**Background**

Small wafer fabs and research lines still process 150 mm wafers, but production batch furnaces are too large for their clean rooms. They need a compact CVD and diffusion furnace that loads itself from standard cassettes. It anneals wafers and deposits silicon nitride at low pressure.

**Goals**

- Process 50 product wafers a batch, with dummy wafers at both ends of the load.
- Hold the cassettes for two batches and their dummies, so that the second batch follows unattended.
- Work from 550 to 900 °C and from 50 to 200 Pa, with a base pressure below 5 Pa.
- During transfer, touch a wafer's back only within 3 mm of its edge. Load in filtered air.
- Let process gas flow only while the tube is closed and pumped, and exhaust and cooling are running.
- Let the parts around the wafers come out for regular cleaning without opening a gas supply or pump line.

**Constraints**

- At most 1.4 m wide, 1.45 m deep and 2.6 m high over everything that projects, doors shut. At most 1,000 kg.
- It is rolled into place, then levelled and anchored to the floor.
- Wafers to SEMI M1 with a flat; 25-slot cassettes to SEMI E1.
- Gases: dichlorosilane, ammonia and nitrogen, on 1/4 inch face seal fittings. Site pump on KF40; exhaust ducts for 114.3 mm spigots.
- Electricity: 200 V three-phase, 50 A. Water: 3 bar, 20 °C, 5 l/min, G3/8. Air: 5 bar, 8 mm hose.
- Twelve machines a year, from a small sheet-metal and machining firm. The volume pays for no moulds or casting patterns, and a few fitters build each machine from start to finish.
- A mid-priced machine: safety and clean results come before cost, but standard bought units are preferred to special ones.

# The design

**What 50 wafers ask of the furnace**

Fifty product wafers and ten dummies make 60 slots. At the cassette's pitch of 4.76 mm the stack is 59 × 4.76 = 281 mm tall. Two batches fill four cassettes and the dummies a fifth, so there are five stations.

The main loads are atmospheric pressure on a hot quartz tube, the seal's closing force, and heat close to rubber seals. The gases add a hazard, and their by-product, ammonium chloride, settles in cold pipes.

**Upright tube, boat raised from below**

A horizontal tube needs its heater, about 720 mm long, and 700 mm of boat travel in one line. That is 1.42 m of the permitted 1.45 m, with no room in that line for robot or cassettes. Standing up, both share one footprint.

Lowering heater and tube over a fixed boat would also work, but gas, vacuum, water and 90 A leads would all have to travel 700 mm. I raise the boat instead.

The heights follow:

- The lowered cap lies at 390 mm, with its motor 18 mm above the floor plate.
- The seal face is at 1,090 mm.
- The heater ends near 1,990 mm, under a roof at 2,070 mm.

Gas and power equipment needs a compartment 420 mm wide. Behind the machine it would make the depth about 1.7 m; spread over the roof, the same volume would take the height to about 2.9 m over the exhaust spigot. It stands on the left.

**Five cassettes around one robot**

The robot turns, lifts 495 mm and extends its fork up to 250 mm. A cassette takes 245 mm of that; without the last 5 mm, the fork would meet its end stop just as it arrives. Three stations stand above and two below, on a 400 mm radius at 27° steps. The 162 mm wide cassettes then pass each other with 5 mm at their inner corners.

The fork is alumina, ground to 1.95 mm. The gap between wafers is 4.76 − 0.675 = 4.09 mm, which leaves about 1 mm above and below. A sloping pocket centres the wafer on a ledge under its rim.

Two blowers push air through a HEPA filter on the left wall. The robot's column stands on the right, downstream of the wafers.

**Thick wire, low voltage**

The element is FeCrAl wire, 7.5 mm thick, in 40 turns of 145 mm radius. Its zones have 10, 20 and 10 turns. The middle zone is 280 mm tall and faces the wafer stack; the end zones make up the losses.

Zones of about 0.3, 0.6 and 0.3 Ω at 27, 54 and 27 V give 9.7 kW. Spread over 36.4 m of wire, that is 1.1 W/cm². In the end zones, wire of the same length fed directly from 200 V would have to be about 1 mm thick and carry over 8 W/cm², which costs life. I accept a 74 kg transformer bank instead.

**Quartz under vacuum**

The tube has a 236 mm bore and a 4 mm wall. As a long tube it buckles at 2E/(1−ν²) × (t/D)³, about 6.8 bar. A 2 mm wall would come out below 1 bar.

Inside stands a liner. Gas leaves two injectors just below the lowest wafer, rises through the boat and returns through the 13 mm gap outside the liner. The turning load clears the injectors by 7 mm and their cradles by 4.5 mm.

The quartz stands on a water-cooled 316L manifold with FKM seals. A 5 mm cord in a 3.8 mm space is squeezed 24%.

**Closing the tube gently**

The cap rides on four springs, so that it can level itself. Each gives about 38 N/mm and is preloaded 4 mm: 600 N together. Once pumping starts, the atmosphere presses on the 260 mm seal circle with 0.053 m² × 101 kPa = 5.4 kN.

The lift has a 400 W servo with brake and a ball screw of 5 mm lead: 1.27 N m × 2π / 0.005 m × 0.85 = 1,360 N, rated at 1,300 N. At the end of their 5 mm float the springs alone need about 1,370 N, and the arm's weight comes on top, so the lift should stop about halfway. Even at the end, the springs' 1,370 N × 222 mm over runners 70 mm apart puts about 2.2 kN on each of the four.

**Gas permitted by a chain of contacts**

The emergency stop and four of the five steel doors, temperature limiters, water flow and both exhaust switches permit the heater. Air pressure, the remaining doors, a closed cap, vacuum in the tube, a running pump and a gas detector must then agree before the process gas valves receive any supply. Software cannot bypass this.

A scavenger box draws off the manifold's joints. Heating tape keeps the pump line warm as far as a removable trap, where the ammonium chloride settles.

**Making twelve a year**

- **Frames:** sawn S235 tube, mostly 40 × 40 × 3 mm, welded. Posts that take M4 screws have 4 mm walls, and bars welded into the rails give the M6 bolts a full thread.
- **Skins and doors:** DC01 sheet, 1.52 mm, laser-cut, folded and powder-coated. Door corners are relieved so that all four flanges fold.
- **Columns:** 150 × 50 × 8 mm box section, welded to its foot and stress-relieved before the rail face is skimmed.
- **Motion parts:** mostly 6061 plate; the seats of drive plate and carriage are each finished in one set-up.
- **Vacuum parts:** 316L, mostly turned and electropolished; the manifold's seal face is cut last.
- **Hot parts:** flame-worked quartz, a silicon carbide boat, and ceramic combs and terminal bushes machined from unfired blanks.

Servos, guides, ball screws, rotary feedthrough, valves, flow controllers, instruments and switchgear are bought.

**Building from the floor up**

1. Weld and coat the lower frame. Lower in both finished columns, then fit the stations.
2. Bolt on the upper frame. Set the heater in from above and raise the reactor into it from below.
3. Attach the utility cabinet; fit gas panel, vacuum line and scavenger.
4. Fit shutter, cap, pedestal and boat.
5. Fit the electrical plates, wire the machine, hang the doors and close the panels.
6. Teach the robot, test leaks and interlocks, and profile the zones.

**Check against the brief**

The model that follows doesn't have the door stays yet. They and the buyer's answer on the outer tube hold up its release.

- **Batch:** met, 60 slots.
- **Two batches:** met for storage, with five cassettes; the unattended sequence is to be tested. Opening a loading door stops drives and process gas, so nobody can reload during deposition.
- **Temperature and pressure:** to be tested. The design range is 500 to 1,000 °C, with a base pressure of 1 Pa.
- **Wafer contact:** met on the fork, which supports at most the outer 0.7 mm. Not shown yet in the boat: the robot must set a wafer down at most 0.5 mm off centre, which has to be measured on the first machine. If it strays further, the rods must be ground back more. The ledges of plain round rods would reach 4.8 mm in, so the rods' inner side is ground back by 2.5 mm along the slots. That leaves 4.8 − 2.5 = 2.3 mm, or 2.8 mm under a wafer that lies 0.5 mm off. Boat and pedestal can shift by 0.4 + 0.25 = 0.65 mm on their pegs, so the robot must be taught the boat's place again after each cleaning.
- **Filtered air:** to be tested.
- **Gas interlock:** provided in the wiring; to be tested.
- **Cleaning:** met for boat, liner and injectors; missed for the outer tube. With boat and pedestal out, the 655 mm liner and its injectors come down through the mouth. Only the temperature probe's own joint is opened. The outer tube comes down together with the manifold, so its gas and pump connections must be opened. Its 280 mm flange can't pass the manifold's 236 mm bore, so there is no cheap cure. A question to the buyer: may this tube wait for a rarer service, with the gas lines purged and locked off first?
- **Size:** met, 1,254 × 1,274 × 2,273 mm over knob, handles and spigots.
- **Mass:** estimated at 700 kg dry, possibly 100 kg more; to be weighed.
- **Moving and anchoring:** met, with eight castors of 250 kg and six feet with anchor holes.
- **Electricity:** met by calculation. The worst phase carries two heater zones of 13 and 25 A and up to 9 A for the controls: √(22² + 25² + 22 × 25) = 41 A. That suits the supply but not the 40 A main breaker for long, so the PLC must hold the heater to 80% power while a drive runs; this limit has still to be programmed and tested. The zones' currents then fall by √0.8 to 11.6 and 22.4 A, and the phase to √(20.6² + 22.4² + 20.6 × 22.4) = 37 A. Full heating with the drives at rest, without their 5 A, also takes √(17² + 25² + 17 × 25) = 37 A.
- **Water:** 4 l/min planned, warming about 5 K at an estimated 1.5 kW; to be tested.
- **Wafers, cassettes and site connections:** met, to the given standards and sizes.
- **Tooling:** met. Pressed ceramic combs and terminal bushes would need press dies, so both are machined from unfired blanks, at a higher price apiece.
- **Price:** not costed.

One more need is missed: the steel doors have no stays. Their hinges stop them at 100°, but would not bear a hard push. A door that breaks off could fall on someone, so each needs a bought stay that stops it before its hinges do; it will open a little less far. The stay's length and its fixings on door and frame have to be worked out, so that they bear the push and the stay folds clear of seal and cables as the door shuts.

design.py (build123d, millimetres) builds the pieces and their assembly, and ends with product, the parts list, where each made piece names the folder of its shop programs. Its other words: bodies: what moves as one, the first standing still; joins: how the copies of a body hold; joints: a tree, each at 0 in the pose drawn; stops: copies that meet at the end of a range; couples: gears, screws, belts and cables; springs: their two ends; order: each copy with the way it comes from, and how far; show: about six seconds of the product at work; yearly: how many are made in a year; spec: the ratings, loads, sizes and flows of such a product; drives: what moves each axis; tools: tool points with their payload; unit: two parts of one bought reducer or screw; harnesses: wires and cables with their ends, holds and runs, cut to length. Part 1 of 15:

FILE: design.py
"""Compact vertical LPCVD and diffusion furnace for 150 mm wafers."""

import math
from collections import namedtuple

from build123d import *


def polar(radius, angle, *z):
    return (radius * math.cos(math.radians(angle)), radius * math.sin(math.radians(angle)), *z)


def circle_of(count, radius, start=0, *z):
    return [polar(radius, start + 360 * k / count, *z) for k in range(count)]


def row(count, pitch, middle=0):
    return [middle + pitch * (k - (count - 1) / 2) for k in range(count)]


def corners(width, depth, *z):
    return [(x, y, *z) for x in row(2, width) for y in row(2, depth)]


SIDES = (-1, 1)
UP, DOWN, LEFT, RIGHT, FRONT, BACK = (0, 0, 1), (0, 0, -1), (-1, 0, 0), (1, 0, 0), (0, -1, 0), (0, 1, 0)
# Turns that point a piece's own z to the front, back, left or right, with its y upward
TO_FRONT = Rot(90, 0, 0)
TO_BACK, TO_LEFT, TO_RIGHT = (Rot(0, 0, angle) * TO_FRONT for angle in (180, -90, 90))
FLIP, RADIAL = Rot(180, 0, 0), Rot(0, 90, 0)
LEAD_IN, PRESS, PIN_PRESS, SLIP = 0.5, 0.01, 0.03, 0.02
BRUSHED_EDGE = 0.2  # the least that brushing takes off the cut edges that a hand can meet

# Stock sheet and plate
GA20, GA18, SKIN, GA14, GA13, GA11 = 0.91, 1.21, 1.52, 1.9, 2.28, 3.04
PL5, PL6, PL8, PL10, PL13, PL16, PL19, PL25, PL32 = 4.76, 6.35, 7.94, 9.53, 12.7, 15.88, 19.05, 25.4, 31.75

# Main cabinet
WIDTH, DEPTH = 750, 1180
BASE_Z, SPLIT_Z, ROOF_Z = 120, 1220, 2070
TUBE, TUBE_WALL, TUBE_R = 40, 3, 5
TAPPED_WALL, TAPPED_R, NUT_BAR_W, NUT_BAR_SHORT = 4, 6, 16, 10
BAR, BAR_WALL, BAR_R = 20, 3, 4
HALF = WIDTH / 2
POST_X = HALF - SKIN - TUBE / 2
INNER = 2 * POST_X - TUBE
FRONT_Y, MID_Y, LATCH_POST_Y, REAR_Y = SKIN + TUBE / 2, 257, 1045, DEPTH - SKIN - TUBE / 2
UPPER_FRONT_Y, BULKHEAD_POST_Y, DECK_END_Y = 40, 360, 570
LOWER_H, UPPER_H = SPLIT_Z - BASE_Z, ROOF_Z - SKIN - SPLIT_Z
LOWER_MID_Z, UPPER_MID_Z = BASE_Z + LOWER_H / 2, SPLIT_Z + UPPER_H / 2
BASE_RAIL_Z, TOP_RAIL_Z, DECK_RAIL_Z = BASE_Z + TUBE / 2, SPLIT_Z - TUBE / 2, SPLIT_Z + TUBE / 2
DOOR_RAIL_Z, ROOF_RAIL_Z = 1755, ROOF_Z - SKIN - TUBE / 2
FLOOR_RAILS_Y, FLOOR_Y = (420, 1000), (8, 1172)
FLOOR_Z, DECK_Z = BASE_Z + TUBE + PL8, SPLIT_Z + TUBE
BULKHEAD_Y = BULKHEAD_POST_Y - TUBE / 2 - SKIN
BULKHEAD_GAP = 1.5  # under the roof rails, so that these always seat on the posts
UPPER_RETURN = 10
DECK_BOLTS_Y, HEATER_BOLTS_Y, CRUSH_D, CRUSH_WALL = (150, 500), (620, 1090), 12, 2.5
FASCIA_SPACER_D, SPACER_D, PLUG_WELD_D, SPACER_L = 12, 25, 8, UPPER_FRONT_Y - TUBE / 2 - SKIN
KICK_W, KICK_Z, KICK_SCREWS_Z = 744, (155, 517), (168, 494)
FASCIA_W, FASCIA_Z, FASCIA_SCREW_X = 728, (1772, ROOF_Z), 355
FASCIA_SCREWS = [(-FASCIA_SCREW_X, 1790), (FASCIA_SCREW_X, 1790), *((x, 2058) for x in row(3, FASCIA_SCREW_X))]
NAMEPLATE, NAMEPLATE_Z, NAMEPLATE_T = (246, 88), 1921, 2
STUB_D, STUB_WALL, STUB_Y, STUB_H, STUB_FLANGE_D, STUB_BOLT_R = 114.3, 1.5, 445, 200, 160, 70
TOWER_X, TOWER_Y, TOWER_Z, TOWER_D, TOWER_BASE_H, TIER_H = -455, 60, 1930, 54, 8, 38
SERVICE_SLOT_Y, SERVICE_SLOT_Z, SERVICE_SLOT_R = (715, 1005), (1098, 1178), 8  # the gas compartment draws air past the manifold
CABLE_WAY_D, SMALL_WAY_D = 60, 24
CABLE_WAYS = [(1080, 202), (130, 1130), (420, 1135)]  # (y, z) from the cabinet to the loading bay, for water, signals and heater leads
DECK_WAYS = [(-290, 120), (-290, 420), (-130, 100), (290, 200)]  # (x, y) for cabinet, heater leads, loading bay and axes
SENSOR_WAY = (270, 70)  # in the heater plate
VENT_SLOT, VENT_PITCH = (60, 6), (75, 16)

# Castors and feet
BEAM_W, BEAM_L, BEAM_Z = 76, 700, BASE_Z - PL13
FRONT_BEAM_Y, REAR_BEAM_Y, CABINET_BEAMS_Y = 62, 1118, (150, 1080)
WHEEL_D, WHEEL_W, CASTOR_TRAIL = 80, 34, 38
STEM_D, STEM_L, STEM_FLATS, STEM_HEX_H, RACE_D, RACE_Z, CROWN_Z = 12, 12, 36, 7, 52, -13, -19
FRONT_CASTOR_X, REAR_CASTOR_X, CABINET_CASTORS_X = 305, 230, (-750, -425)
FRONT_FEET_X, REAR_FEET_X, FOOT_THREAD, FOOT_PAD = (-80, 135), (-110, 110), 16, (95, 130)
CABINET_FEET, ANCHOR_D, ANCHOR_Y, ANCHOR_BASE_D, ANCHOR_PITCH = [(-745, 645), (-590, 1140)], 14, 48, 100, 72  # for M12 floor anchors

# Utility cabinet
CABINET_X, CABINET_Y = (-795, -HALF), (8, DEPTH)
CABINET_W, CABINET_D = CABINET_X[1] - CABINET_X[0], CABINET_Y[1] - CABINET_Y[0]
CABINET = Pos(sum(CABINET_X) / 2, sum(CABINET_Y) / 2, BASE_Z)
CABINET_FLOOR_Z, CABINET_INNER_H, CABINET_POST_W = BASE_Z + PL8, LOWER_H - PL8 - SKIN, 60
CABINET_BOLTS_Y = (330, 1060)
VENT, VENT_X, VENT_Z, MESH_SLOT, MESH_PITCH = (202, 98), -587, 1120, (22, 3), (25, 6)
VENT_LAP, SHROUD_W, SHROUD_H, SHROUD_DEPTH, FAN_W, FAN_T, FAN_BORE, FAN_HOLES = 15, 244, 136, 30, 120, 25, 114, 105
MAT_T, MAT_ROOM, MAT_END_T, MAT_TAB, MAT_TAB_X = 23, 8, 3, 24, 86
COLLAR_X, COLLAR_Z, COLLAR_H, DRAUGHT_AT, DRAUGHT_L = -620, 1125, 50, (-745, 1165), 32
DETECTOR_AT, DETECTOR_L, PUMP_SOCKET_AT = (-495, 1150), 50, (-480, 510)
MAINS_GLAND = (-745, 530)
SMALL_WAYS = [Pos(SKIN / 2 - HALF, TOWER_Y + TOWER_D, TOWER_Z - 30) * TO_RIGHT,  # tower, furnace sensors, exhaust pressure, gas compartment, heating tape
              *(Pos(x, BULKHEAD_Y + SKIN / 2, z) * TO_FRONT for x, z in ((240, 1278), (-40, 2005))),
              *(Pos(x, sum(CABINET_Y) / 2, z) * TO_FRONT for x, z in ((-695, 1192), (-400, 1092)))]

# Steel doors: origin in the middle of the outer face, y inward; hand 1 is hinged on the right
Door = namedtuple("Door", "name place w h hand latch")
DOOR_PROUD, DOOR_DEPTH, DOOR_SWING = 20, 16.5, 100
PIVOT_IN, PIVOT_DEEP, PIN_D, PIN_L, DOOR_LIFT = 8, 8.5, 4, 16, 9
PIN_SEAT = PIN_D - PIN_PRESS
HINGE_LAP, LATCH_LAP, EDGE_LAP, SEAL_W, SEAL_FREE_H = 45, 30, 27, 10, 27
CAM_DEPTH, CAM_REACH, LATCH_BAR_REACH = DOOR_PROUD + SKIN + TUBE, 70, 256
CAM_W, LATCH_BAR_W, BAR_GUIDE_X, BAR_GUIDE_Y, BAR_GUIDE_PLAY = 30, 22, (185, 225), (-16, 20), 0.6
CONTROL = Door("control door", Pos(0, 0, 1498), 725, 542, 1, (-279, 37))
SERVICE = Door("service door", Pos(HALF + DOOR_PROUD, 643.5, 669) * Rot(0, 0, 90), 823, 1078, -1, (141.5, 62))
HEATER_DOOR = Door("heater door", Pos(HALF + DOOR_PROUD, 785, 1647) * Rot(0, 0, 90), 770, 830, -1, (303, -42))
POWER = Door("power door", Pos(CABINET_X[0] - DOOR_PROUD, 301, 672) * Rot(0, 0, -90), 582, 1094, 1, (-207, 60))
GAS = Door("gas door", Pos(CABINET_X[0] - DOOR_PROUD, 887, 672) * Rot(0, 0, -90), 582, 1094, -1, (207, 60))
DOORS = (CONTROL, SERVICE, POWER, GAS, HEATER_DOOR)
WINDOW, WINDOW_AT, WINDOW_LAP, PANE_T = (197, 185), (-87, 114.5), 20, 5
ISOLATOR_AT = (-159, 318)  # in line with the main breaker

# On the control door (x, z)
SCREEN, SCREEN_CUT, SCREEN_GLASS, SCREEN_AT = (316, 246), (302, 228), (246, 185), (-15, -59)
SCREEN_JACKS, JACK_EAR = corners(220, 252), (16, 17)
LARGE, LARGE_CUT, LARGE_AT = 96, 92, [(-86, 146), (56, 146)]
SMALL, SMALL_CUT, SMALL_AT = 48, 45, [(x, z) for z in (185, 113) for x in (206, 279)]
START_AT, LAMP_AT, STOP_AT, RESET_AT, EMO_AT = (199, -16), (253, -16), (199, -66), (253, -66), (227, -158)
EMO_TRAVEL = 4
EMO_TAG_AT, RATING_TAG_AT, TAG_T = (227, -98), (-334, 230), 1

# Loading doors and cassette stations
PANE_X, PANE_Z, STRIP_W, STRIP_Z = (1.5, 338), (520, 1208), 42, (543, 1171)
LEAF_AXIS, LEAF_H, LEAF_MID_Z, LEAF_PITCH, LEAF_SCREW_X, LEAF_SCREW_PITCH = (342, -9), 42, 864, 292, 321, 24
PULL_X, PULL_SPAN, PULL_D, PULL_PROUD = 18, 96, 12, 30
CATCH_X, CODED_X, CATCH_Z, REST_T, LOADING_SWING = 24, 66, 1187, 8, 169
BAR_TOPS_Z, MID_BAR_SETBACK, SHELF_Y = (539, 879), 8, (8, 268)
STAGE_W, STAGE_Y, GUIDE_X, GUIDE_Y, GUIDE_SINK, GUIDE_SCREW_X = 136, (-95, 30), 54.2, -83, 2, 3
GUIDE, GUIDE_RAMP, GUIDE_RAMP_H, H_BAR_W, NEST_SLOT, NEST_H, NEST_FLARE = (24, 22, 12), 30, 7, 12, 12.4, 5, 2
NEST, NEST_SINK, PRESENCE_X, PRESENCE_L, BEAM_SENSOR_AT, BEAM_LEAD_Y = (50, 38), 4, 45, 13, (258, 16), 50
LEAD_WAY_D, BEAM_WAYS = 16, [(s * BEAM_SENSOR_AT[0], BEAM_SENSOR_AT[1] + BEAM_LEAD_Y) for s in SIDES]
WAFER_D, WAFER_T, WAFER_FLAT = 150, 0.675, 57.5  # SEMI M1
SLOT_PITCH, SLOT_SPAN, SLOT_FIRST, CASSETTE_SLOTS, CASSETTE_SLOT, CASSETTE_H = 4.76, 152.4, 14.53, 25, 1.7, 143  # SEMI E1

# Layout of the wafer's path
FURNACE_Y, BOAT_REACH, BOAT_BEARING = 860, 350, 79
FURNACE = Pos(0, FURNACE_Y, 0)
ROBOT = FURNACE * Pos(polar(-BOAT_REACH, BOAT_BEARING, 0))
STATION_REACH, STATION_STEP = 400, 27  # one arc, wide enough for standard cassettes side by side
STATIONS = [(0, 0), (0, 1), (1, -1), (1, 0), (1, 1)]  # shelf, steps to the right

# Reactor, heights from the seal face
SEAL_Z, LIFT_STROKE = 1090, 700
REACTOR = FURNACE * Pos(0, 0, SEAL_Z)
BORE, QUARTZ_WALL, QUARTZ_H, QUARTZ_FLANGE_D, QUARTZ_FLANGE_T = 236, 4, 678, 280, 12
BARREL_D, BARREL_H, MOUTH_D, MOUTH_T, FLANGE_D, FLANGE_T = 248, 82, 300, 14, 350, 24
MANIFOLD_H = BARREL_H + FLANGE_T
LINER_D, LINER_WALL, LINER_Z, LINER_H = 210, 3, 32.5, 655
LEDGE_BORE, LEDGE_T, LINER_RING_D, LINER_SCREW_R = 212, 4, 234, 111.5
RING_BORE, RING_CORD, GROOVE_W, GROOVE_DEPTH, DOVETAIL_W, DOVETAIL_FLANK = 255, 5, 6.6, 3.8, 8.7, 60
CHANNEL_R, CHANNEL_DEPTH, CHANNEL_DAM, WATER_PORT_ANGLE, WATER_PORT_Z = (127, 141), 14, 16, 13, 9.5
RETAINER_D, RETAINER_BORE, RETAINER_T, RETAINER_BOLT_R, CUSHION_T, SEAT_T = 312, 254, 20, 149, 2, 0.5
HANGER_R, HANGER_D, FLANGE_PROBE_AT = 166, 16, polar(162, -135)
EXHAUST_Z, EXHAUST_R = 56, 200
PORT_Z, PORT_R, PORT_SPIGOT, PORT_SOCKET, GAS_ANGLES, PROFILE_ANGLE = 24, 170, 12, 32, (210, 150), 20
INJECTOR_D, INJECTOR_WALL, INJECTOR_R, INJECTOR_BEND, INJECTOR_H, SHEATH_H = 8, 1.5, 96, 12, 325, 630
CRADLE_W, CRADLE_X, CRADLE_TOE, CRADLE_TOP, CRADLE_FOOT_T, CRADLE_SLOT, CRADLE_SCREW = 26, (-6.5, 3), 19, 58, 3.5, INJECTOR_D + 0.2, (15, 9)
SCAVENGER_X, SCAVENGER_W, SCAVENGER_Z, SCAVENGER_BORE, SCAVENGER_SLOT = (-262, 180), 360, 3, 320, 30
SCAVENGER_TABS_X, SCAVENGER_TAB = (-225, 125), (40, 18)

# Heater, heights from the top of its plate
HEATER = FURNACE * Pos(0, 0, DECK_Z + PL8)
SHELL_BORE, HEATER_RING_D, HEATER_BOLT_R, THROAT_BORE = 456, 500, 240, 256
THROAT_H, SLEEVE_H, PLUG_H, SLEEVE_BORE = 40, 585, 90, 310
SHELL_H = THROAT_H + SLEEVE_H + PLUG_H
COIL_R, WIRE_D, COIL_PITCH, COIL_TURNS, COIL_COUNT, COIL_Z = 145, 7.5, 14, 10, 4, 52
COIL_H = COIL_PITCH * COIL_TURNS
COMB_ROWS, COMB_COILS, COMB_R, COMB_T, COIL_GROWTH = 8, 2, (138, 166), 10, 5
TAPS_Z = [COIL_Z + COIL_H * k for k in (0, 1, 3, 4)]
SPIKES_Z = [COIL_Z + COIL_H * k for k in (0.5, 2, 3.5)]
TERMINAL_D, TERMINAL_L, TERMINAL_THREAD_L, BUSH_D, BUSH_L, SPIKE_D, SPIKE_BOSS_D, SPIKE_BOSS_L = 10, 130, 35, 20, 18, 5, 22, 16
GUARD_W, GUARD_PROUD, GUARD_Z, GUARD_POSTS_Z, GUARD_POST_D, SHELL_HOLE = 110, 62, (20, 650), (122, 542), SPIKE_BOSS_D, 8
NOTCH_X, NOTCH_H, NOTCH_R, EDGING_T = 5, 32, 8, 1.5

# Seal cap, pedestal and boat, heights from the cap's face
CAP = REACTOR * Pos(0, 0, -LIFT_STROKE)
CAP_T, CAP_GAP, CAP_FLOAT, CAP_POSTS, CAP_DAM_ANGLE = 24, 30, 5, 110, 180
SPRING_D, SPRING_WIRE, SPRING_COILS, SPRING_FREE = 25, 3.5, 4, 34
LANTERN_D, LANTERN_H, LANTERN_WINDOW, FEEDTHROUGH_D, FEEDTHROUGH_H, COUPLING_DROP, COUPLING_SCREW_SPAN = 78, 108, 32, 66, 62, 17, 19
COUPLING_BORE, COUPLING_FLAT = 10, 4.5
TABLE_Z, TABLE_T, HUB_D, HUB_L, SPINDLE_D, SPINDLE_FLATS = 4, 12, 22, 14, 12, 8
FACE_GROOVE, FACE_GROOVE_DEPTH, POST_D, POST_BUSH_D, POST_FLATS, POST_FLATS_Z = (23.2, 29.8), 1.9, 12, 14, 13, (-16, -6)
PEDESTAL_H, BAFFLES, BAFFLE_T, PEDESTAL_ROD_D, PEDESTAL_ROD_R, PEDESTAL_PEG = 326, 8, 4, 14, 58, 5
BOAT_D, BOAT_H, BOAT_PLATE_T, BOAT_ROD_D, BOAT_TENON = 170, 328, 6, 12, 8
BOAT_GRIND = 2.5  # off the rods' inner side, so that the ledges stay within 3 mm of a wafer's edge
BOAT_ROD_PLACES = [(0, 13), (180, -13), (235, 0), (305, 0)]  # bearing of the slots' bottoms, and offset along them
BOAT_SLOTS, BOAT_SLOT, BOAT_FIRST = 60, 2.2, 24
LOADED = 2
EMPTY_SLOT = BOAT_SLOTS - LOADED - 1
BOAT = CAP * Rot(0, 0, BOAT_BEARING + 90)
BOAT_Z = TABLE_Z + TABLE_T + PEDESTAL_H

# Shutter, heights from the underside of the heater plate
SHUTTER_ARM, SHUTTER_BEARING, SHUTTER_SWING, SHUTTER_D = 290, -38, 70, 280
SHUTTER = FURNACE * Rot(0, 0, SHUTTER_BEARING) * Pos(SHUTTER_ARM, 0, DECK_Z)
SHUTTER_HOUSING_L, SHUTTER_SEAT, SHUTTER_DROP, SHUTTER_HUB_D, SHUTTER_PILOT = 165, 42, 180, 44, 16
MAIN_BORE, MAIN_D, MAIN_W = 17, 35, 10  # bearing 6003
SHUTTER_BODY_D, TARGET_Z, TARGET_ANGLE, SHUTTER_SENSOR_R = 46, -90, 30, 10.4

# Ball screw columns: origin on the floor under the screw, the arm toward -y
Column = namedtuple("Column", "name place stroke arm rail")
ROBOT_STROKE, LIFT_ARM, ROBOT_ARM, ROBOT_COLUMN_TURN = 495, 222, 290, -110
LIFT = Column("boat lift", FURNACE * Pos(0, LIFT_ARM, FLOOR_Z), LIFT_STROKE + CAP_FLOAT, LIFT_ARM, 880)  # it runs on past the seal, into the cap's springs
HOIST = Column("robot lift", ROBOT * Rot(0, 0, ROBOT_COLUMN_TURN) * Pos(0, ROBOT_ARM, FLOOR_Z), ROBOT_STROKE, ROBOT_ARM, 650)
COLUMNS = (LIFT, HOIST)
COLUMN_W, COLUMN_D, COLUMN_WALL, COLUMN_R, COLUMN_FACE, BLOCK_FRONT = 150, 50, 8, 12, 22, -36
COLUMN_FOOT_W, COLUMN_SKIM, DATUM_W, DOWEL_D, DOWEL_L, DOWELS_Z = 234, 1.5, 10, 6, 24, (35, 79)
RAIL_GAUGE, RAIL_Z, RAIL_PITCH, RAIL_SIZE, RUNNER_W, RUNNER_H, RUNNER_HOLES = 110, 70, 60, 15, 34, 28, 26
SCREW_D, SCREW_LEAD, NUT_D = 16, 5, 28
BEARING_BORE, BEARING_D, BEARING_W = 12, 28, 8  # 6001
SCREW_END_D, SERVO_SHAFT_D, LOCKNUT_COLLAR, SOCKET_ROOM = 10, 14, 3, 30
KEYS, KEY_L, KEY_Z = {SCREW_END_D: (3, 1.8, 1.4), SERVO_SHAFT_D: (5, 3, 2.3)}, 16, 10  # DIN 6885: width, depth in the shaft, depth in the hub
PULLEY_Z, PULLEY_D, BELT_CENTRES, DRIVE_Z, MOTOR_SEAT, SERVO_PILOT = 16, 30.7, 125, 38, 8, 50
BELT_TAKE_UP, SERVO_FLANGE, SERVO_FLANGE_T, SERVO_BOLT_R, NUT_PLATE_W, NUT_PLATE_MOUTH = 6, 60, 7, 35, 64, 32
DRIVE_NECK_X, BELT_GUARD_GAP, BELT_GUARD_SCREWS_X, FENCE_GAP = COLUMN_W / 2 + 2, 3, (85, 135), 0.5
BELT_WELL = ((-35, 45), (-30, COLUMN_FACE - 2))
BUFFER_H, BUFFERS_AT = 25, [(-45, -18), (45, -18)]
CARRIAGE_Z, CARRIAGE_H, CARRIAGE_Y = DRIVE_Z + PL25 + BUFFER_H, 140, (-30, COLUMN_FACE - RUNNER_H)
CARRIAGE_BOSS = RAIL_GAUGE - RUNNER_W - 0.1
ARM_TOP = SEAL_Z - LIFT_STROKE - CAP_T - CAP_GAP - FLOOR_Z - CARRIAGE_Z  # above the carriage's underside
ARM_W, ARM_NOSE, ARM_HEEL, ARM_BORE, CHEEK_H = 184, 70, 44, 84, 118
CAP_SWITCH_AT, CAP_SWITCH_D, CAP_SWITCH_L, CAP_SWITCH_GAP = (0, 95), 12, 50, 5.5

# Robot head: origin on the turning axis, on top of the slide base, the fork toward +x
TURRET_H, ACTUATOR_PROUD, FORK_STROKE, FORK_LEAD = 139, 18, 250, 8
FORK_SPARE = 5  # of the stroke, between a cassette and the end stop
TURRET = ROBOT * Pos(0, 0, FLOOR_Z + CARRIAGE_Z + ARM_TOP)
HEAD = TURRET * Pos(0, 0, TURRET_H + ACTUATOR_PROUD + PL10)
HEAD_L, HEAD_W, HEAD_H, FORK_SCREW_Z, MINI_RUNNER_H = 366, 60, 49, 26, 13
SLIDER_L, SLIDER_X, SLIDER_SHOULDER, SLIDER_NECK, SLIDER_TOP, HEAD_BUFFER = 45, -104, 38, 12, 54, 5
MOTOR_WALL_X = SLIDER_X - SLIDER_L / 2 - HEAD_BUFFER
END_WALL_X = SLIDER_X + SLIDER_L / 2 + FORK_STROKE + HEAD_BUFFER
FORK_X, FORK_W, FORK_T, FORK_TIP, FORK_ROOT_X, FORK_HOLES, MAPPING_Z = STATION_REACH - FORK_STROKE + FORK_SPARE, 68, 1.95, 80, 30, 24, 44
POCKET_D, POCKET_MOUTH, POCKET_FLOOR, POCKET_FLOOR_D, POCKET_LEDGE, POCKET_LEDGE_D = 150.4, 153.2, 1.2, 144, 1.3, 149
FORK_Z, FORK_HOME = SLIDER_TOP + PL6, (SLIDER_X - 18, 10.5)
PROXIMITY_D, PROXIMITY_PITCH, PROXIMITY_L = 5, 0.5, 27
NEMA_PILOT, NEMA_HOLES, FORK_BEARING_D = 22, 31, 13  # NEMA 17; bearing 686

# Clean air unit on the left wall
PLENUM_SIZE, PLENUM_DEPTH = (830, 850), 60
PLENUM = Pos(-HALF + SKIN + PLENUM_DEPTH, 705, 668) * TO_RIGHT
FILTER_SIZE, FILTER_T, FILTER_UP, BLOWERS_AT, BLOWER_D = (762, 610), 50, 95, [(-190, -328), (120, -328)], 140
FILTER_FLANGE_T, FILTER_HOLE_D, FILTER_WASHER_T = 2, 4.5, 0.8  # the holes take up the scatter of so wide a pattern, and wide washers cover them
FILTER_HOLES = [(x, y) for x in row(2, FILTER_SIZE[0] + 18) for y in row(3, 270)]
HOOD_Y, HOOD_H, HOOD_TABS_Y, HOOD_TAB, HOOD_NOTCH = (415, 930), 268, (470, 720), (30, 18), (22, 18)
INTAKE_W, INTAKES_Y, BLOWER_TIES_X, BLOWER_TIES_Y = 42, [(470, 600), (630, 760), (790, 922)], -303, (200, 290, 380, 455, 615, 775)

# Vacuum line (ISO 2861 KF40 and KF16)
PIPE_D, PIPE_WALL, PIPE_BEND, KF_L, KF_RIM, KF_GAP, CLAMP_LUG, CLAMP_SLIT = 38.1, 1.6, 76, 20, 3, 3.9, 11, 2
KF40, KF16 = (55, 41.2, PIPE_D, PIPE_D - 2 * PIPE_WALL), (30, 17.2, 19.05, 15.75)  # outside, recess, neck, bore
TRAP_X, FORELINE_END_Z, GAUGE_Z, GAUGE_R = -480, 905, 1025, 60
BELLOWS_L, BELLOWS_D, BELLOWS_FOLDS, BELLOWS_PITCH, BELLOWS_WALL = 70, 50, 10, 5, 0.5
HOOK_X, HOOK_Y, HOOK_LEG, HOOK_TOE, HOOK_FLANGE = -300, (-52, 22), 22, 20, 36
WRAP_T, BOOT_T, WRAP_X, WRAP_LEAD_Z = 8, 4, -128, 1063  # the heating tape's thickness on the pipe and on the fittings, and where it begins
TRAP_D, TRAP_WALL, TRAP_L, TRAP_END_L, TRAP_BAFFLES = 101.6, 2, 160, 30, 4
SIDE_PORT, CROSS_ARM, RELIEF_L, VENT_OUTLET_Z = (-55, 42), 27, 70, 420
VALVE_LEG, VALVE_LIFT, THROTTLE_L, OUTLET_PROUD = 65, 40, 60, 50
VALVE_HOLES_X, OUTLET_HOLES, LINE_UP = row(2, 36), circle_of(4, 41, 45), 4  # the line's fixings can be set by this much
TRAP_TOP_Z = FORELINE_END_Z - KF_GAP
TRAP_FOOT_Z = TRAP_TOP_Z - TRAP_L - 2 * TRAP_END_L
OUTLET_Z = TRAP_FOOT_Z - KF_GAP - VALVE_LEG
THROTTLE_Y = FURNACE_Y + VALVE_LEG + KF_GAP
OUTLET_Y = THROTTLE_Y + THROTTLE_L + KF_GAP

# Gas panel (1/4 inch face seal fittings, 9/16-18)
GAS_TUBE_D, GAS_TUBE_WALL, GAS_BEND, GAS_BORE, GAS_AXIS = 6.35, 0.9, 13, 4.6, 12.7
SEAL_THREAD, SEAL_PITCH, SEAL_NUT_AF, SEAL_NUT_DEPTH, SEAL_MALE_L, GLAND_L = 14.29, 1.411, 19.05, 12.7, 15.7, 30
GAS_PANEL_X, GAS_PANEL_SIZE, STICK_PITCH, STICK_Z, INLET_DROP = -650, (264, 560), 60, 470, 89
GAS_PANEL = Pos(GAS_PANEL_X, DEPTH - SKIN - SPACER_L - GA11, STICK_Z) * TO_FRONT
STICK = [("Hand valve", 70), ("Gas regulator", 94), ("Gas filter", 84), ("Line valve", 70), ("Flow controller", 124), ("Gas valve", 70)]
STICK_L, TEE, CHECK_L = sum(length for _, length in STICK), 12, 40
TEE_RISE, LENGTHS = CHECK_L + TEE, {**dict(STICK), "Purge block": 70 + 2 * TEE}
STICK_FOOT_W, STICK_FOOT_T, STICK_SCREW_X, PURGE_PORT = 47, 3, 19, (STICK_PITCH / 2, 0, 30)
STICK_FEET = {"Hand valve": [(1, -16), (-1, 16)], "Purge block": [(-1, -18), (-1, 18)], "Flow controller": [(-1, -34), (1, 34)],
              "Gas valve": [(-1, -12), (1, 12)]}  # side and height of each screw

# Water and air
G18, G18_PITCH, G38, G38_PITCH = 9.73, 0.907, 16.66, 1.337  # ISO 228
G18_DEPTH, SPOT_FACE_D, SPOT_FACE, FITTING_L, FLOW_SWITCH_L = 11, 17, 0.5, 20, 56
WATER_X, WATER_BLOCKS_Z, WATER_BLOCK, WATER_BRANCH, AIR_INLET = -630, (220, 300), (60, 32, 38), 24, (-470, 260)
TRAY_AT, TRAY_SIZE = (-115, 895), (160, 200, 12)

# Mounting plates, left bare so that they earth what they carry
CONTROL_PLATE, CONTROL_PLATE_SIZE = Pos(0, BULKHEAD_Y - SPACER_L - PL6, 1640) * TO_FRONT, (620, 690)
POWER_PLATE, POWER_PLATE_SIZE = Pos(-HALF - SKIN - SPACER_L - PL6, 310, 810) * TO_LEFT, (480, 540)
AIR_PLATE, AIR_PLATE_SIZE = Pos(-HALF - SKIN - SPACER_L - PL6, 820, 340) * TO_LEFT, (340, 220)
DIN_ROWS, DUCT_ROWS, DIN_L, POWER_DIN_ROW, POWER_DUCT_ROW = (40, -130, -290), (125, -45, -215), 440, -215, 75
AMPLIFIERS_X, STEPPERS_X, MODULES_X, PROTECTORS_X, FEED_X, CONTACTOR_X = row(3, 60, 200), row(3, 38, 58), row(4, 40, 80), row(4, 40, -100), -200, 20
BOARD, BOARD_AT, BOARD_T, BOARD_R, BOARD_STANDOFF = (182, 100), (-170, 240), 1.6, 2, 14
NOISE_FILTER, FILTER_BLOCK, FILTER_BLOCK_Z, FILTER_POLES = (55, 100, 45), (47, 12, 14), 33, 15
TRANSFORMER_AT, TRANSFORMER_FEET, SECONDARIES_AT = (-590, 310), (190, 220), [(y, 300) for y in row(4, 32, 90)]
CORE_W, CORE_Z, CORES = 168, (40, 270), [(-135, 55), (0, 100), (135, 55)]  # place and stack of each core

# Materials and finishes
STEEL, S355, SHEET, GALVANISED = "mild steel S235", "structural steel S355", "steel DC01", "galvanised steel DX51D"
SS304, SS316, ALU, ALU_SHEET = "stainless steel 304", "stainless steel 316L", "aluminium 6061-T6", "aluminium 5052-H32"
QUARTZ, FIBRE, ALUMINA, ACETAL = "quartz glass", "ceramic fibre board", "ceramic Al2O3", "acetal (POM)"
PAINT, STAINLESS, ANODISED, ZINC = "#bdbaa5 paint", "stainless steel", "aluminium", "zinc steel"
BLACK, GREY, WHITE, CREAM, YELLOW = "#222024 plastic", "#8d9094 plastic", "#ecebe6 plastic", "#cfc4a4 plastic", "#e0b414 plastic"
CARBIDE, DARK_CERAMIC = "ceramic SiC", "#3c3e42 ceramic"
RED, GREEN, SMOKE = "#d8321e plastic", "#128a5a plastic", "#4a4654 clear"


# ---------------------------------------------------------------- Features
# A span is (from, to), or one size that is centred on the origin.
ADD, CUT = Mode.ADD, Mode.SUBTRACT
ALONG = {"X": RIGHT, "Y": BACK, "Z": UP}
CENTRE = [(0, 0)]


def ends(span):
    return tuple(sorted(span)) if isinstance(span, tuple) else (-span / 2, span / 2)


def across(axis, span):
    """The sketch plane at the start of a span: (y, z) across X, (x, z) across Y, (x, y) across Z."""
    start = ends(span)[0]
    return {"X": Plane.YZ.offset(start), "Y": Plane.XZ.offset(-start), "Z": Plane.XY.offset(start)}[axis]


def pull(sketch, span, axis, mode=ADD):
    start, end = ends(span)
    extrude(sketch.sketch, amount=end - start, dir=ALONG[axis], mode=mode)


def block(x, y, z, mode=ADD, r=0, axis="Z", at=CENTRE):
    """A rectangle with corner radius r, repeated at each point and extruded along the axis."""
    u, v, span = {"X": (y, z, x), "Y": (x, z, y), "Z": (x, y, z)}[axis]
    (u0, u1), (v0, v1) = ends(u), ends(v)
    with BuildSketch(across(axis, span), mode=Mode.PRIVATE) as sketch:
        with Locations(*[(a + (u0 + u1) / 2, b + (v0 + v1) / 2) for a, b in at]):
            RectangleRounded(u1 - u0, v1 - v0, r) if r else Rectangle(u1 - u0, v1 - v0)
    pull(sketch, span, axis, mode)


def rod(d, span, axis="Z", at=CENTRE, inside=0, mode=ADD):
    with BuildSketch(across(axis, span), mode=Mode.PRIVATE) as sketch:
        with Locations(*at):
            Circle(d / 2)
            if inside:
                Circle(inside / 2, mode=CUT)
    pull(sketch, span, axis, mode)


def bore(d, span, axis="Z", at=CENTRE, inside=0):
    rod(d, span, axis, at, inside, CUT)


def hexagon(flats, span, axis="Z", at=CENTRE, mode=ADD):
    with BuildSketch(across(axis, span), mode=Mode.PRIVATE) as sketch:
        with Locations(*at):
            RegularPolygon(flats / 2, 6, major_radius=False)
    pull(sketch, span, axis, mode)


def flatted(d, flats, span, axis="Z", mode=ADD):
    """A round with two flats, which carries torque."""
    with BuildSketch(across(axis, span), mode=Mode.PRIVATE) as sketch:
        Circle(d / 2)
        Rectangle(d, flats, mode=Mode.INTERSECT)
    pull(sketch, span, axis, mode)


def slot(d, travel, span, at=CENTRE):
    """Cuts slots in which a round of that diameter has so much travel along x."""
    with BuildSketch(across("Z", span), mode=Mode.PRIVATE) as sketch:
        with Locations(*at):
            SlotCenterToCenter(travel, d)
    pull(sketch, span, "Z", CUT)


def prism(outline, span, axis="Z", mode=ADD, r=0):
    with BuildSketch(across(axis, span), mode=Mode.PRIVATE) as sketch:
        Polygon(*outline, align=None)
        if r:
            fillet(sketch.vertices(), r)
    pull(sketch, span, axis, mode)


def turned(profile, mode=ADD):
    """A closed profile of (diameter, z), revolved about z. A third number chamfers that corner."""
    with BuildSketch(Plane.XZ, mode=Mode.PRIVATE) as sketch:
        Polygon(*[(d / 2, z) for d, z, *_ in profile], align=None)
        for d, z, size in (corner for corner in profile if len(corner) == 3):
            chamfer(sketch.vertices().sort_by_distance((d / 2, z, 0))[0], size)
    revolve(sketch.sketch, Axis.Z, mode=mode)


def lead_in(d, centre, size=LEAD_IN):
    """Chamfers the round edge of that diameter and centre."""
    chamfer([edge for edge in edges().filter_by(GeomType.CIRCLE) if abs(2 * edge.radius - d) < 1e-3 and (edge.arc_center - Vector(centre)).length < 1e-3], size)


def folded(path, t, span, axis="Z"):
    """Sheet with square bends of inside radius t. The path is its outer face, and turns left at each bend."""
    outer = [Vector(*point) for point in path]
    lefts = [(b - a).normalized().rotate(Axis.Z, 90) * t for a, b in zip(outer, outer[1:])]
    inner = [point + a + b for point, a, b in zip(outer, [Vector(), *lefts], [*lefts, Vector()])]
    with BuildSketch(across(axis, span), mode=Mode.PRIVATE) as sketch:
        Polygon(*outer, *inner[::-1], align=None)
        for bends, radius in ((outer[1:-1], 2 * t), (inner[1:-1], t)):
            fillet([sketch.vertices().sort_by_distance(bend)[0] for bend in bends], radius)
    pull(sketch, span, axis)


def break_edges(size, t=SKIN, rim=True):
    """Breaks the cut edges of the sheet being built, on both faces: round its openings and, with 'rim', round its outline."""
    if size:
        cut = [face for face in faces() if any(abs(edge.length - t) < 1e-4 for edge in face.edges())]
        outlines = cut if rim else [wire for face in faces() for wire in face.inner_wires()]
        chamfer([edge for outline in outlines for edge in outline.edges() if abs(edge.length - t) > 1e-4], size)


def pan(w, h, depth, t=SKIN, edge=0):
    """A panel with its face on y = 0 and four flanges toward +y, relieved at the corners. 'edge' breaks the flanges' rims and ends."""
    folded([(-w / 2, depth), (-w / 2, 0), (w / 2, 0), (w / 2, depth)], t, h - 4 * t)
    folded([(depth, h / 2), (0, h / 2), (0, -h / 2), (depth, -h / 2)], t, w - 4 * t, "X")
    if edge:
        chamfer(edges().group_by(Axis.Y)[-1], edge)
        with BuildSketch(across("Y", (2 * t, depth)), mode=Mode.PRIVATE) as sketch:
            with Locations(*corners(w, h - 4 * t), *corners(w - 4 * t, h)):
                RegularPolygon(edge, 4)
        pull(sketch, (2 * t, depth), "Y", CUT)


def box_tube(length, axis, w=TUBE, h=TUBE, wall=TUBE_WALL, r=TUBE_R):
    with BuildSketch(across(axis, length), mode=Mode.PRIVATE) as sketch:
        RectangleRounded(w, h, r)
        RectangleRounded(w - 2 * wall, h - 2 * wall, r - wall, mode=CUT)
    pull(sketch, length, axis)


def piped(points, d, wall, radius):
    """Tube (rod, if it has no wall) bent through the points."""
    with BuildLine(mode=Mode.PRIVATE) as path:
        FilletPolyline(*points, radius=radius)
    with BuildSketch(Plane(points[0], z_dir=Vector(points[1]) - Vector(points[0])), mode=Mode.PRIVATE) as section:
        Circle(d / 2)
        if wall:
            Circle(d / 2 - wall, mode=CUT)
    sweep(section.sketch, path.wire())


def vent_slots(columns, rows, middle, span, axis="Y"):
    places = [(u, v) for u in row(columns, VENT_PITCH[0], middle[0]) for v in row(rows, VENT_PITCH[1], middle[1])]
    with BuildSketch(across(axis, span), mode=Mode.PRIVATE) as sketch:
        with Locations(*places):
            SlotOverall(*VENT_SLOT)
    pull(sketch, span, axis, CUT)


# ---------------------------------------------------------------- Parts list and screw schedule
PIECES, PLACES, BODY, SCREWS, SOCKETS = {}, {}, {}, [], {}
ScrewSet = namedtuple("ScrewSet", "d length grip sink places through into names nuts")
CAP_HEAD, BUTTON, SET_SCREW = ("Cap screw", "ISO4762"), ("Button screw", "ISO7380"), ("Set screw", "ISO4026")
PITCH = {3: 0.5, 4: 0.7, 5: 0.8, 6: 1, 8: 1.25, 10: 1.5, 12: 1.75, 16: 2}
PIPE_CORES = {G18: 8.8, G38: 15.5}
CLEARANCE = {3: 3.4, 4: 4.5, 5: 5.5, 6: 6.6, 8: 9}
COUNTERBORE = {3: 6.5, 4: 8, 5: 10, 6: 12}
CAP_HEADS = {3: (5.5, 2.5), 4: (7, 3), 5: (8.5, 4), 6: (10, 5), 8: (13, 6)}  # head, key
BUTTON_KEYS = {3: 2, 4: 2.5, 5: 3, 6: 4, 8: 5}
CONNECTORS = {"M5 3": (5, 4), "M8 4": (8, 6), "M12 5": (12, 8), "M12 8": (12, 8), "M17 6": (17, 8), "D-sub 9": (17, 6),
              "D-sub 15": (25.3, 6)}  # shell across, proud
NUTS = {3: (5.5, 2.4), 4: (7, 3.2), 6: (10, 5.2), 10: (16, 8.4), 16: (24, 14.8)}  # flats, height


def enter(name, entry, at, body):
    """Adds copies of a piece to the parts list and gives their names. Several bodies share the copies evenly."""
    at = at if isinstance(at, list) else [at]
    bodies = body if isinstance(body, list) else [body]
    first = len(PLACES.setdefault(name, []))
    PIECES[name] = entry
    PLACES[name] += at
    BODY.update({f"{name}-{first + k + 1}": bodies[k * len(bodies) // len(at)] for k in range(len(at))})
    return named(name)[first:]


def made(name, material, finish, at, body="frame", **more):
    enter(name, {"folder": name.lower().replace(" ", "_"), "material": material, "finish": finish, **more}, at, body)
    return lambda function: function


def bought(name, sold_as, finish, at, body="frame", **more):
    enter(name, {"bought": sold_as, "finish": finish, **more}, at, body)
    return lambda function: function


def named(name, *numbers):
    return [f"{name}-{k}" for k in numbers or range(1, len(PLACES[name]) + 1)]


def place_of(copy):
    name, _, number = copy.rpartition("-")
    return PLACES[name][int(number) - 1]


def nearest(name, place):
    """The copies of a piece, the nearest to that place first."""
    return sorted(named(name), key=lambda copy: round((place_of(copy).position - place.position).length, 3))


def point(place, x=0, y=0, z=0):
    return [round(v, 3) for v in (place * Pos(x, y, z)).position]


def way(place, direction):
    return [round(v, 6) for v in (place * Pos(*direction)).position - place.position]


def thread(d, pitch, start, end, male=False):
    """A thread between two points, or two heights on the z axis."""
    start, end = (v if isinstance(v, (tuple, list)) else (0, 0, v) for v in (start, end))
    return {"male": male, "d": d, "pitch": pitch, "from": list(start), "to": list(end)}


def screws(kind, d, length, grip, frames, points, up, through, into=None, sink=0):
    """Screws with their heads at the points of each frame: clear in the pieces 'through' (counterbored by sink), tapped in 'into', or with nuts."""
    frames = frames if isinstance(frames, list) else [frames]
    places = [frame * Plane(p, z_dir=up).location for frame in frames for p in points]
    bodies = [BODY[nearest(into or through[-1], place)[0]] for place in places]
    names = enter(f"{kind[0]} M{d}x{length}", {"bought": f"{kind[1]} M{d}x{length}", "finish": STAINLESS}, places, bodies)
    nuts = [] if into else hex_nuts(d, [place * Pos(0, 0, -grip) * FLIP for place in places], bodies)
    SCREWS.append(ScrewSet(d, length, grip, sink, places, through, into, names, nuts))
    return SCREWS[-1]


def hex_nuts(d, places, body="frame"):
    return enter(f"Nut M{d}", {"bought": f"ISO4032 M{d}", "finish": STAINLESS}, places, body)


def screws_in(name):
    """Each set of screws that meets a piece, with the screws' places in the piece's own coordinates."""
    home = PLACES[name][0].inverse()
    for s in SCREWS:
        if name in (*s.through, s.into):
            if places := [home * place for place in s.places if nearest(name, place)[0] == f"{name}-1"]:
                yield s, places


def tap_drill(d, pitch=None):
    return PIPE_CORES.get(d) or round(d - (pitch or PITCH[d]) + 0.01, 1)


def screw_holes(name):
    """Drills the piece being built for its screws. Taps go two pitches past the tip, and the drill two more."""
    below, above = (Align.CENTER, Align.CENTER, Align.MAX), (Align.CENTER, Align.CENTER, Align.MIN)
    for s, places in screws_in(name):
        with Locations(*places):
            if name == s.into:
                Cylinder(s.d / 2, s.length + 2 * PITCH[s.d], align=below, mode=CUT)
                Cylinder(tap_drill(s.d) / 2, s.length + 4 * PITCH[s.d], align=below, mode=CUT)
            else:
                Cylinder(CLEARANCE[s.d] / 2, s.grip, align=below, mode=CUT)
                if s.sink:
                    Cylinder(COUNTERBORE[s.d] / 2, s.sink, align=above, mode=CUT)


def sockets(name):
    """Gives the bought unit being built the terminal openings, push-in ports and connector shells at which its wires and hoses end."""
    below, above = (Align.CENTER, Align.CENTER, Align.MAX), (Align.CENTER, Align.CENTER, Align.MIN)
    for (kind, size), places in SOCKETS[name].items():
        with Locations(*places.values()):
            if kind == "ferrule":
                Box(size, size, 8, align=below, mode=CUT)
            elif kind == "fitting":
                Cylinder(size / 2, 6, align=below, mode=CUT)
            elif kind.startswith("D-sub"):
                Box(size + 14, 12.5, 2)
                Box(size, 8.3, CONNECTORS[kind][1], align=above)
            else:
                Cylinder(size / 2, 2 * CONNECTORS[kind][1])
                Cylinder(0.42 * size, CONNECTORS[kind][1], align=above, mode=CUT)
                Cylinder(0.3 * size, CONNECTORS[kind][1], align=above)  # contact insert


def enter_socket(copy, kind, size, at, out, row=None):
    SOCKETS.setdefault(copy.rpartition("-")[0], {}).setdefault((kind, size), {})[tuple(at)] = Plane(at, x_dir=row, z_dir=out).location


def blind_thread(d, face, depth, at):
    """Tapped holes in the face at that z, upward or (negative depth) downward; the drill goes two pitches further."""
    bore(d, (face, face + depth), at=at)
    bore(tap_drill(d), (face, face + depth + math.copysign(2 * PITCH[d], depth)), at=at)


def parts_list():
    """The pieces, with the tapped holes of bought units added to their threads."""
    pieces = {name: dict(entry) for name, entry in PIECES.items()}
    for name, entry in pieces.items():
        if "grams" in entry:
            tapped = [thread(s.d, PITCH[s.d], point(place, z=-s.grip), point(place, z=-s.length - 2 * PITCH[s.d]))
                      for s, places in screws_in(name) if name == s.into for place in places]
            if tapped:
                entry["threads"] = entry.get("threads", []) + tapped
    return pieces


def copies(name, piece):
    return [place * piece for place in PLACES[name]]


# ---------------------------------------------------------------- Standard parts
def make_cap_screw(d, length):
    head, key = CAP_HEADS[d]
    with BuildPart() as p:
        turned([(0, -length), (d, -length), (d, 0), (head, 0), (head, 0.9 * d), (0.9 * head, d), (0, d)])
        hexagon(key, (0.45 * d, d), mode=CUT)
    return p.part


def make_button_screw(d, length):
    head, high = 1.9 * d, 0.55 * d
    with BuildPart() as p:
        turned([(0, -length), (d, -length), (d, 0), (head, 0), (head, 0.15 * high), (0.9 * head, 0.4 * high), (0.45 * head, high), (0, high)])
        hexagon(BUTTON_KEYS[d], (0.4 * high, high), mode=CUT)
    return p.part


def make_set_screw(d, length):
    with BuildPart() as p:
        turned([(0, -length), (0.6 * d, -length), (d, 0.2 * d - length), (d, 0), (0, 0)])
        hexagon(d / 2, (-d / 2, 0), mode=CUT)
    return p.part


def make_nut(d):
    flats, high = NUTS[d]
    with BuildPart() as p:
        hexagon(flats, (0, high))
        bore(d, (0, high))
    return p.part


def ring(outside, inside, span):
    """A plain ring, disc or length of tube about z."""
    with BuildPart() as p:
        rod(outside, span, inside=inside)
    return p.part


def make_dowel(d, length):
    with BuildPart() as p:
        turned([(0, 0), (d, 0, d / 10), (d, length, d / 10), (0, length)])
    return p.part


def o_ring(inside, cord):
    with BuildPart() as p:
        Torus((inside + cord) / 2, cord / 2)
    return p.part


# ---------------------------------------------------------------- Joins and steps of assembly
JOINS = []


def join(how, name, to, count=1):
    """Joins each copy of a piece to the nearest copies of another."""
    JOINS.extend([copy, other, how] for copy in named(name) for other in nearest(to, place_of(copy))[:count])


def join_all(how, these, those):
    JOINS.extend([a, b, how] for a in these for b in those)


def listed(what):
    """Copies: a list of them, one copy or group, or all of a piece."""
    return what if isinstance(what, list) else named(what) if what in PLACES else [what]


def put(what, direction=None, travel=60, frame=Pos(), out=()):
    """A straight way in, from that direction in the frame; 'out' holds the moves that lead on from there to the open."""
    if out:
        return lead(what, way(frame, Vector(direction) * travel), *out)
    return [{"put": listed(what), **({"from": way(frame, direction), "travel": travel} if direction else {})}]


def put_each(what, direction, travel=60, out=()):
    """One step a copy, each from that direction in its own coordinates."""
    return [step for copy in listed(what) for step in put(copy, direction, travel, place_of(copy), out)]


def lead(what, *moves, frame=Pos()):
    return [{"put": listed(what), "path": [way(frame, move) for move in moves]}]


def in_place(what, how):
    return [{"put": listed(what), "in_place": how}]


def drive(s, share=0, of=1, out=(), nuts_out=()):
    """Puts in a set of screws, or its share for one of several like frames."""
    part = slice(share * len(s.names) // of, (share + 1) * len(s.names) // of)
    frame = s.places[part][0]
    return put(s.names[part], UP, s.length + 2, frame, out) + (put(s.nuts[part], DOWN, s.length, frame, nuts_out) if s.nuts else [])


def group(name, *steps):
    return [{"group": name, "steps": [step for some in steps for step in some]}]


# ================================================================ Frames and skins
def frame_tube(name, length, axis, *section):
    with BuildPart() as p:
        box_tube(length, axis, *section)
        screw_holes(name)
    return p.part


def flat_plate(name, x, y, z, r=0, axis="Z"):
    """A rectangular plate that has only screw holes."""
    with BuildPart() as p:
        block(x, y, z, r=r, axis=axis)
        screw_holes(name)
    return p.part


def small_way(name, k, d=SMALL_WAY_D):
    """Cuts one of the small cable ways in the sheet being built."""
    with Locations(PLACES[name][0].inverse() * SMALL_WAYS[k]):
        Cylinder(d / 2, 2 * SKIN, mode=CUT)


def plug_weld_holes(name, spacers):
    """Cuts a hole under each spacer in the sheet being built: it marks the place, and the weld fills it from behind."""
    with Locations(*[PLACES[name][0].inverse() * spacer * Pos(0, 0, -SPACER_L) for spacer in spacers]):
        Cylinder(PLUG_WELD_D / 2, 3 * SKIN, mode=CUT)


def door_opening(door, name):
    """Cuts the opening behind a door in the sheet being built."""
    with Locations(PLACES[name][0].inverse() * door.place * Pos(door.hand * (LATCH_LAP - HINGE_LAP) / 2, DOOR_PROUD, 0)):
        Box(door.w - HINGE_LAP - LATCH_LAP, 4 * SKIN, door.h - 2 * EDGE_LAP, mode=CUT)


BAR_SECTION, TAPPED_SECTION = (BAR, BAR, BAR_WALL, BAR_R), (TUBE, TUBE, TAPPED_WALL, TAPPED_R)
SIDE_L, SIDE_Y = REAR_Y - FRONT_Y - TUBE, (FRONT_Y + REAR_Y) / 2
UPPER_SIDE_L, UPPER_SIDE_Y = REAR_Y - UPPER_FRONT_Y - TUBE, (UPPER_FRONT_Y + REAR_Y) / 2

CROSS_RAILS = [(FRONT_Y, BASE_RAIL_Z), *((y, BASE_RAIL_Z) for y in FLOOR_RAILS_Y), (REAR_Y, BASE_RAIL_Z), (REAR_Y, TOP_RAIL_Z),
               (UPPER_FRONT_Y, DECK_RAIL_Z), (UPPER_FRONT_Y, DOOR_RAIL_Z), (DECK_END_Y, DECK_RAIL_Z), (REAR_Y, DECK_RAIL_Z)]


@made("Front post", STEEL, PAINT, [Pos(s * POST_X, FRONT_Y, LOWER_MID_Z) for s in SIDES])
def make_front_post():
    return frame_tube("Front post", LOWER_H, "Z", *TAPPED_SECTION)


@made("Rear post", STEEL, PAINT, [Pos(s * POST_X, REAR_Y, LOWER_MID_Z) for s in SIDES])
def make_rear_post():
    with BuildPart() as p:
        box_tube(LOWER_H, "Z", *TAPPED_SECTION)
        chamfer(p.edges().group_by(Axis.Z)[0], BRUSHED_EDGE)  # its foot lies open to the hand
        screw_holes("Rear post")
    return p.part


@made("Mid post", STEEL, PAINT, [*(Pos(s * POST_X, MID_Y, LOWER_MID_Z) for s in SIDES), Pos(POST_X, LATCH_POST_Y, LOWER_MID_Z)])
def make_mid_post():
    return frame_tube("Mid post", LOWER_H - 2 * TUBE, "Z")


@made("Left base rail", STEEL, PAINT, Pos(-POST_X, SIDE_Y, BASE_RAIL_Z))
def make_left_base_rail():
    return frame_tube("Left base rail", SIDE_L, "Y")


@made("Right base rail", STEEL, PAINT, Pos(POST_X, SIDE_Y, BASE_RAIL_Z))
def make_right_base_rail():
    return frame_tube("Right base rail", SIDE_L, "Y")


@made("Left top rail", STEEL, PAINT, Pos(-POST_X, SIDE_Y, TOP_RAIL_Z))
def make_left_top_rail():
    return frame_tube("Left top rail", SIDE_L, "Y")


@made("Right top rail", STEEL, PAINT, Pos(POST_X, SIDE_Y, TOP_RAIL_Z))
def make_right_top_rail():
    return frame_tube("Right top rail", SIDE_L, "Y")


@made("Deck nut bar", STEEL, "steel", [Pos(s * POST_X, SIDE_Y, SPLIT_Z - TUBE_WALL) for s in SIDES])
def make_deck_nut_bar(name="Deck nut bar"):
    """Slid into a rail and welded at both ends, it gives the bolts a full thread."""
    return flat_plate(name, NUT_BAR_W, SIDE_L - NUT_BAR_SHORT, (-PL8, 0))


@made("Cabinet nut bar", STEEL, "steel", [Pos(TUBE_WALL - TUBE / 2 - POST_X, SIDE_Y, z) * Rot(0, -90, 0) for z in (BASE_RAIL_Z, TOP_RAIL_Z)])
def make_cabinet_nut_bar():
    return make_deck_nut_bar("Cabinet nut bar")


@made("Cross rail", STEEL, PAINT, [Pos(0, y - SKIN * (y == FRONT_Y), z) for y, z in CROSS_RAILS])  # the first lies flush with the skins
def make_cross_rail():
    return frame_tube("Cross rail", INNER, "X")


@made("Sill bar", STEEL, PAINT, Pos(0, BAR / 2, BAR_TOPS_Z[0] - BAR / 2))
def make_sill_bar():
    return frame_tube("Sill bar", INNER, "X", *BAR_SECTION)


@made("Shelf bar", STEEL, PAINT, [Pos(0, MID_BAR_SETBACK + BAR / 2, BAR_TOPS_Z[1] - BAR / 2), *(Pos(0, MID_Y, z - BAR / 2) for z in BAR_TOPS_Z)])
def make_shelf_bar():
    return frame_tube("Shelf bar", INNER, "X", *BAR_SECTION)


@made("Header bar", STEEL, PAINT, Pos(0, BAR / 2, SPLIT_Z - BAR / 2))
def make_header_bar():
    return frame_tube("Header bar", INNER, "X", *BAR_SECTION)


@made("Floor plate", STEEL, PAINT, Pos(0, 0, FLOOR_Z))
def make_floor_plate(edge=BRUSHED_EDGE):
    with BuildPart() as p:
        block(INNER - 1, FLOOR_Y, (-PL8, 0))
        for span in INTAKES_Y:  # for the blowers
            block(INTAKE_W, span, (-PL8, 0), CUT, r=5, at=[(PLENUM.position.X + FILTER_T / 2, 0)])
        tie_bridges("Floor plate")
        break_edges(edge, PL8)
        screw_holes("Floor plate")
    return p.part


def beam_holes(castor_span, feet=()):
    """Thread and place of each castor's stem and each foot."""
    return [*((STEM_D, x) for x in row(2, castor_span)), *((FOOT_THREAD, x) for x in feet)]


def beam_threads(holes):
    return [thread(d, PITCH[d], (x, 0, 0), (x, 0, PL13)) for d, x in holes]


def foot_beam(length, holes, edge):
    with BuildPart() as p:
        block(length, BEAM_W, (0, PL13), r=3)
        break_edges(edge, PL13)
        for d, x in holes:
            bore(d, (0, PL13), at=[(x, 0)])
    return p.part


CABINET_TRACK = CABINET_CASTORS_X[1] - CABINET_CASTORS_X[0]
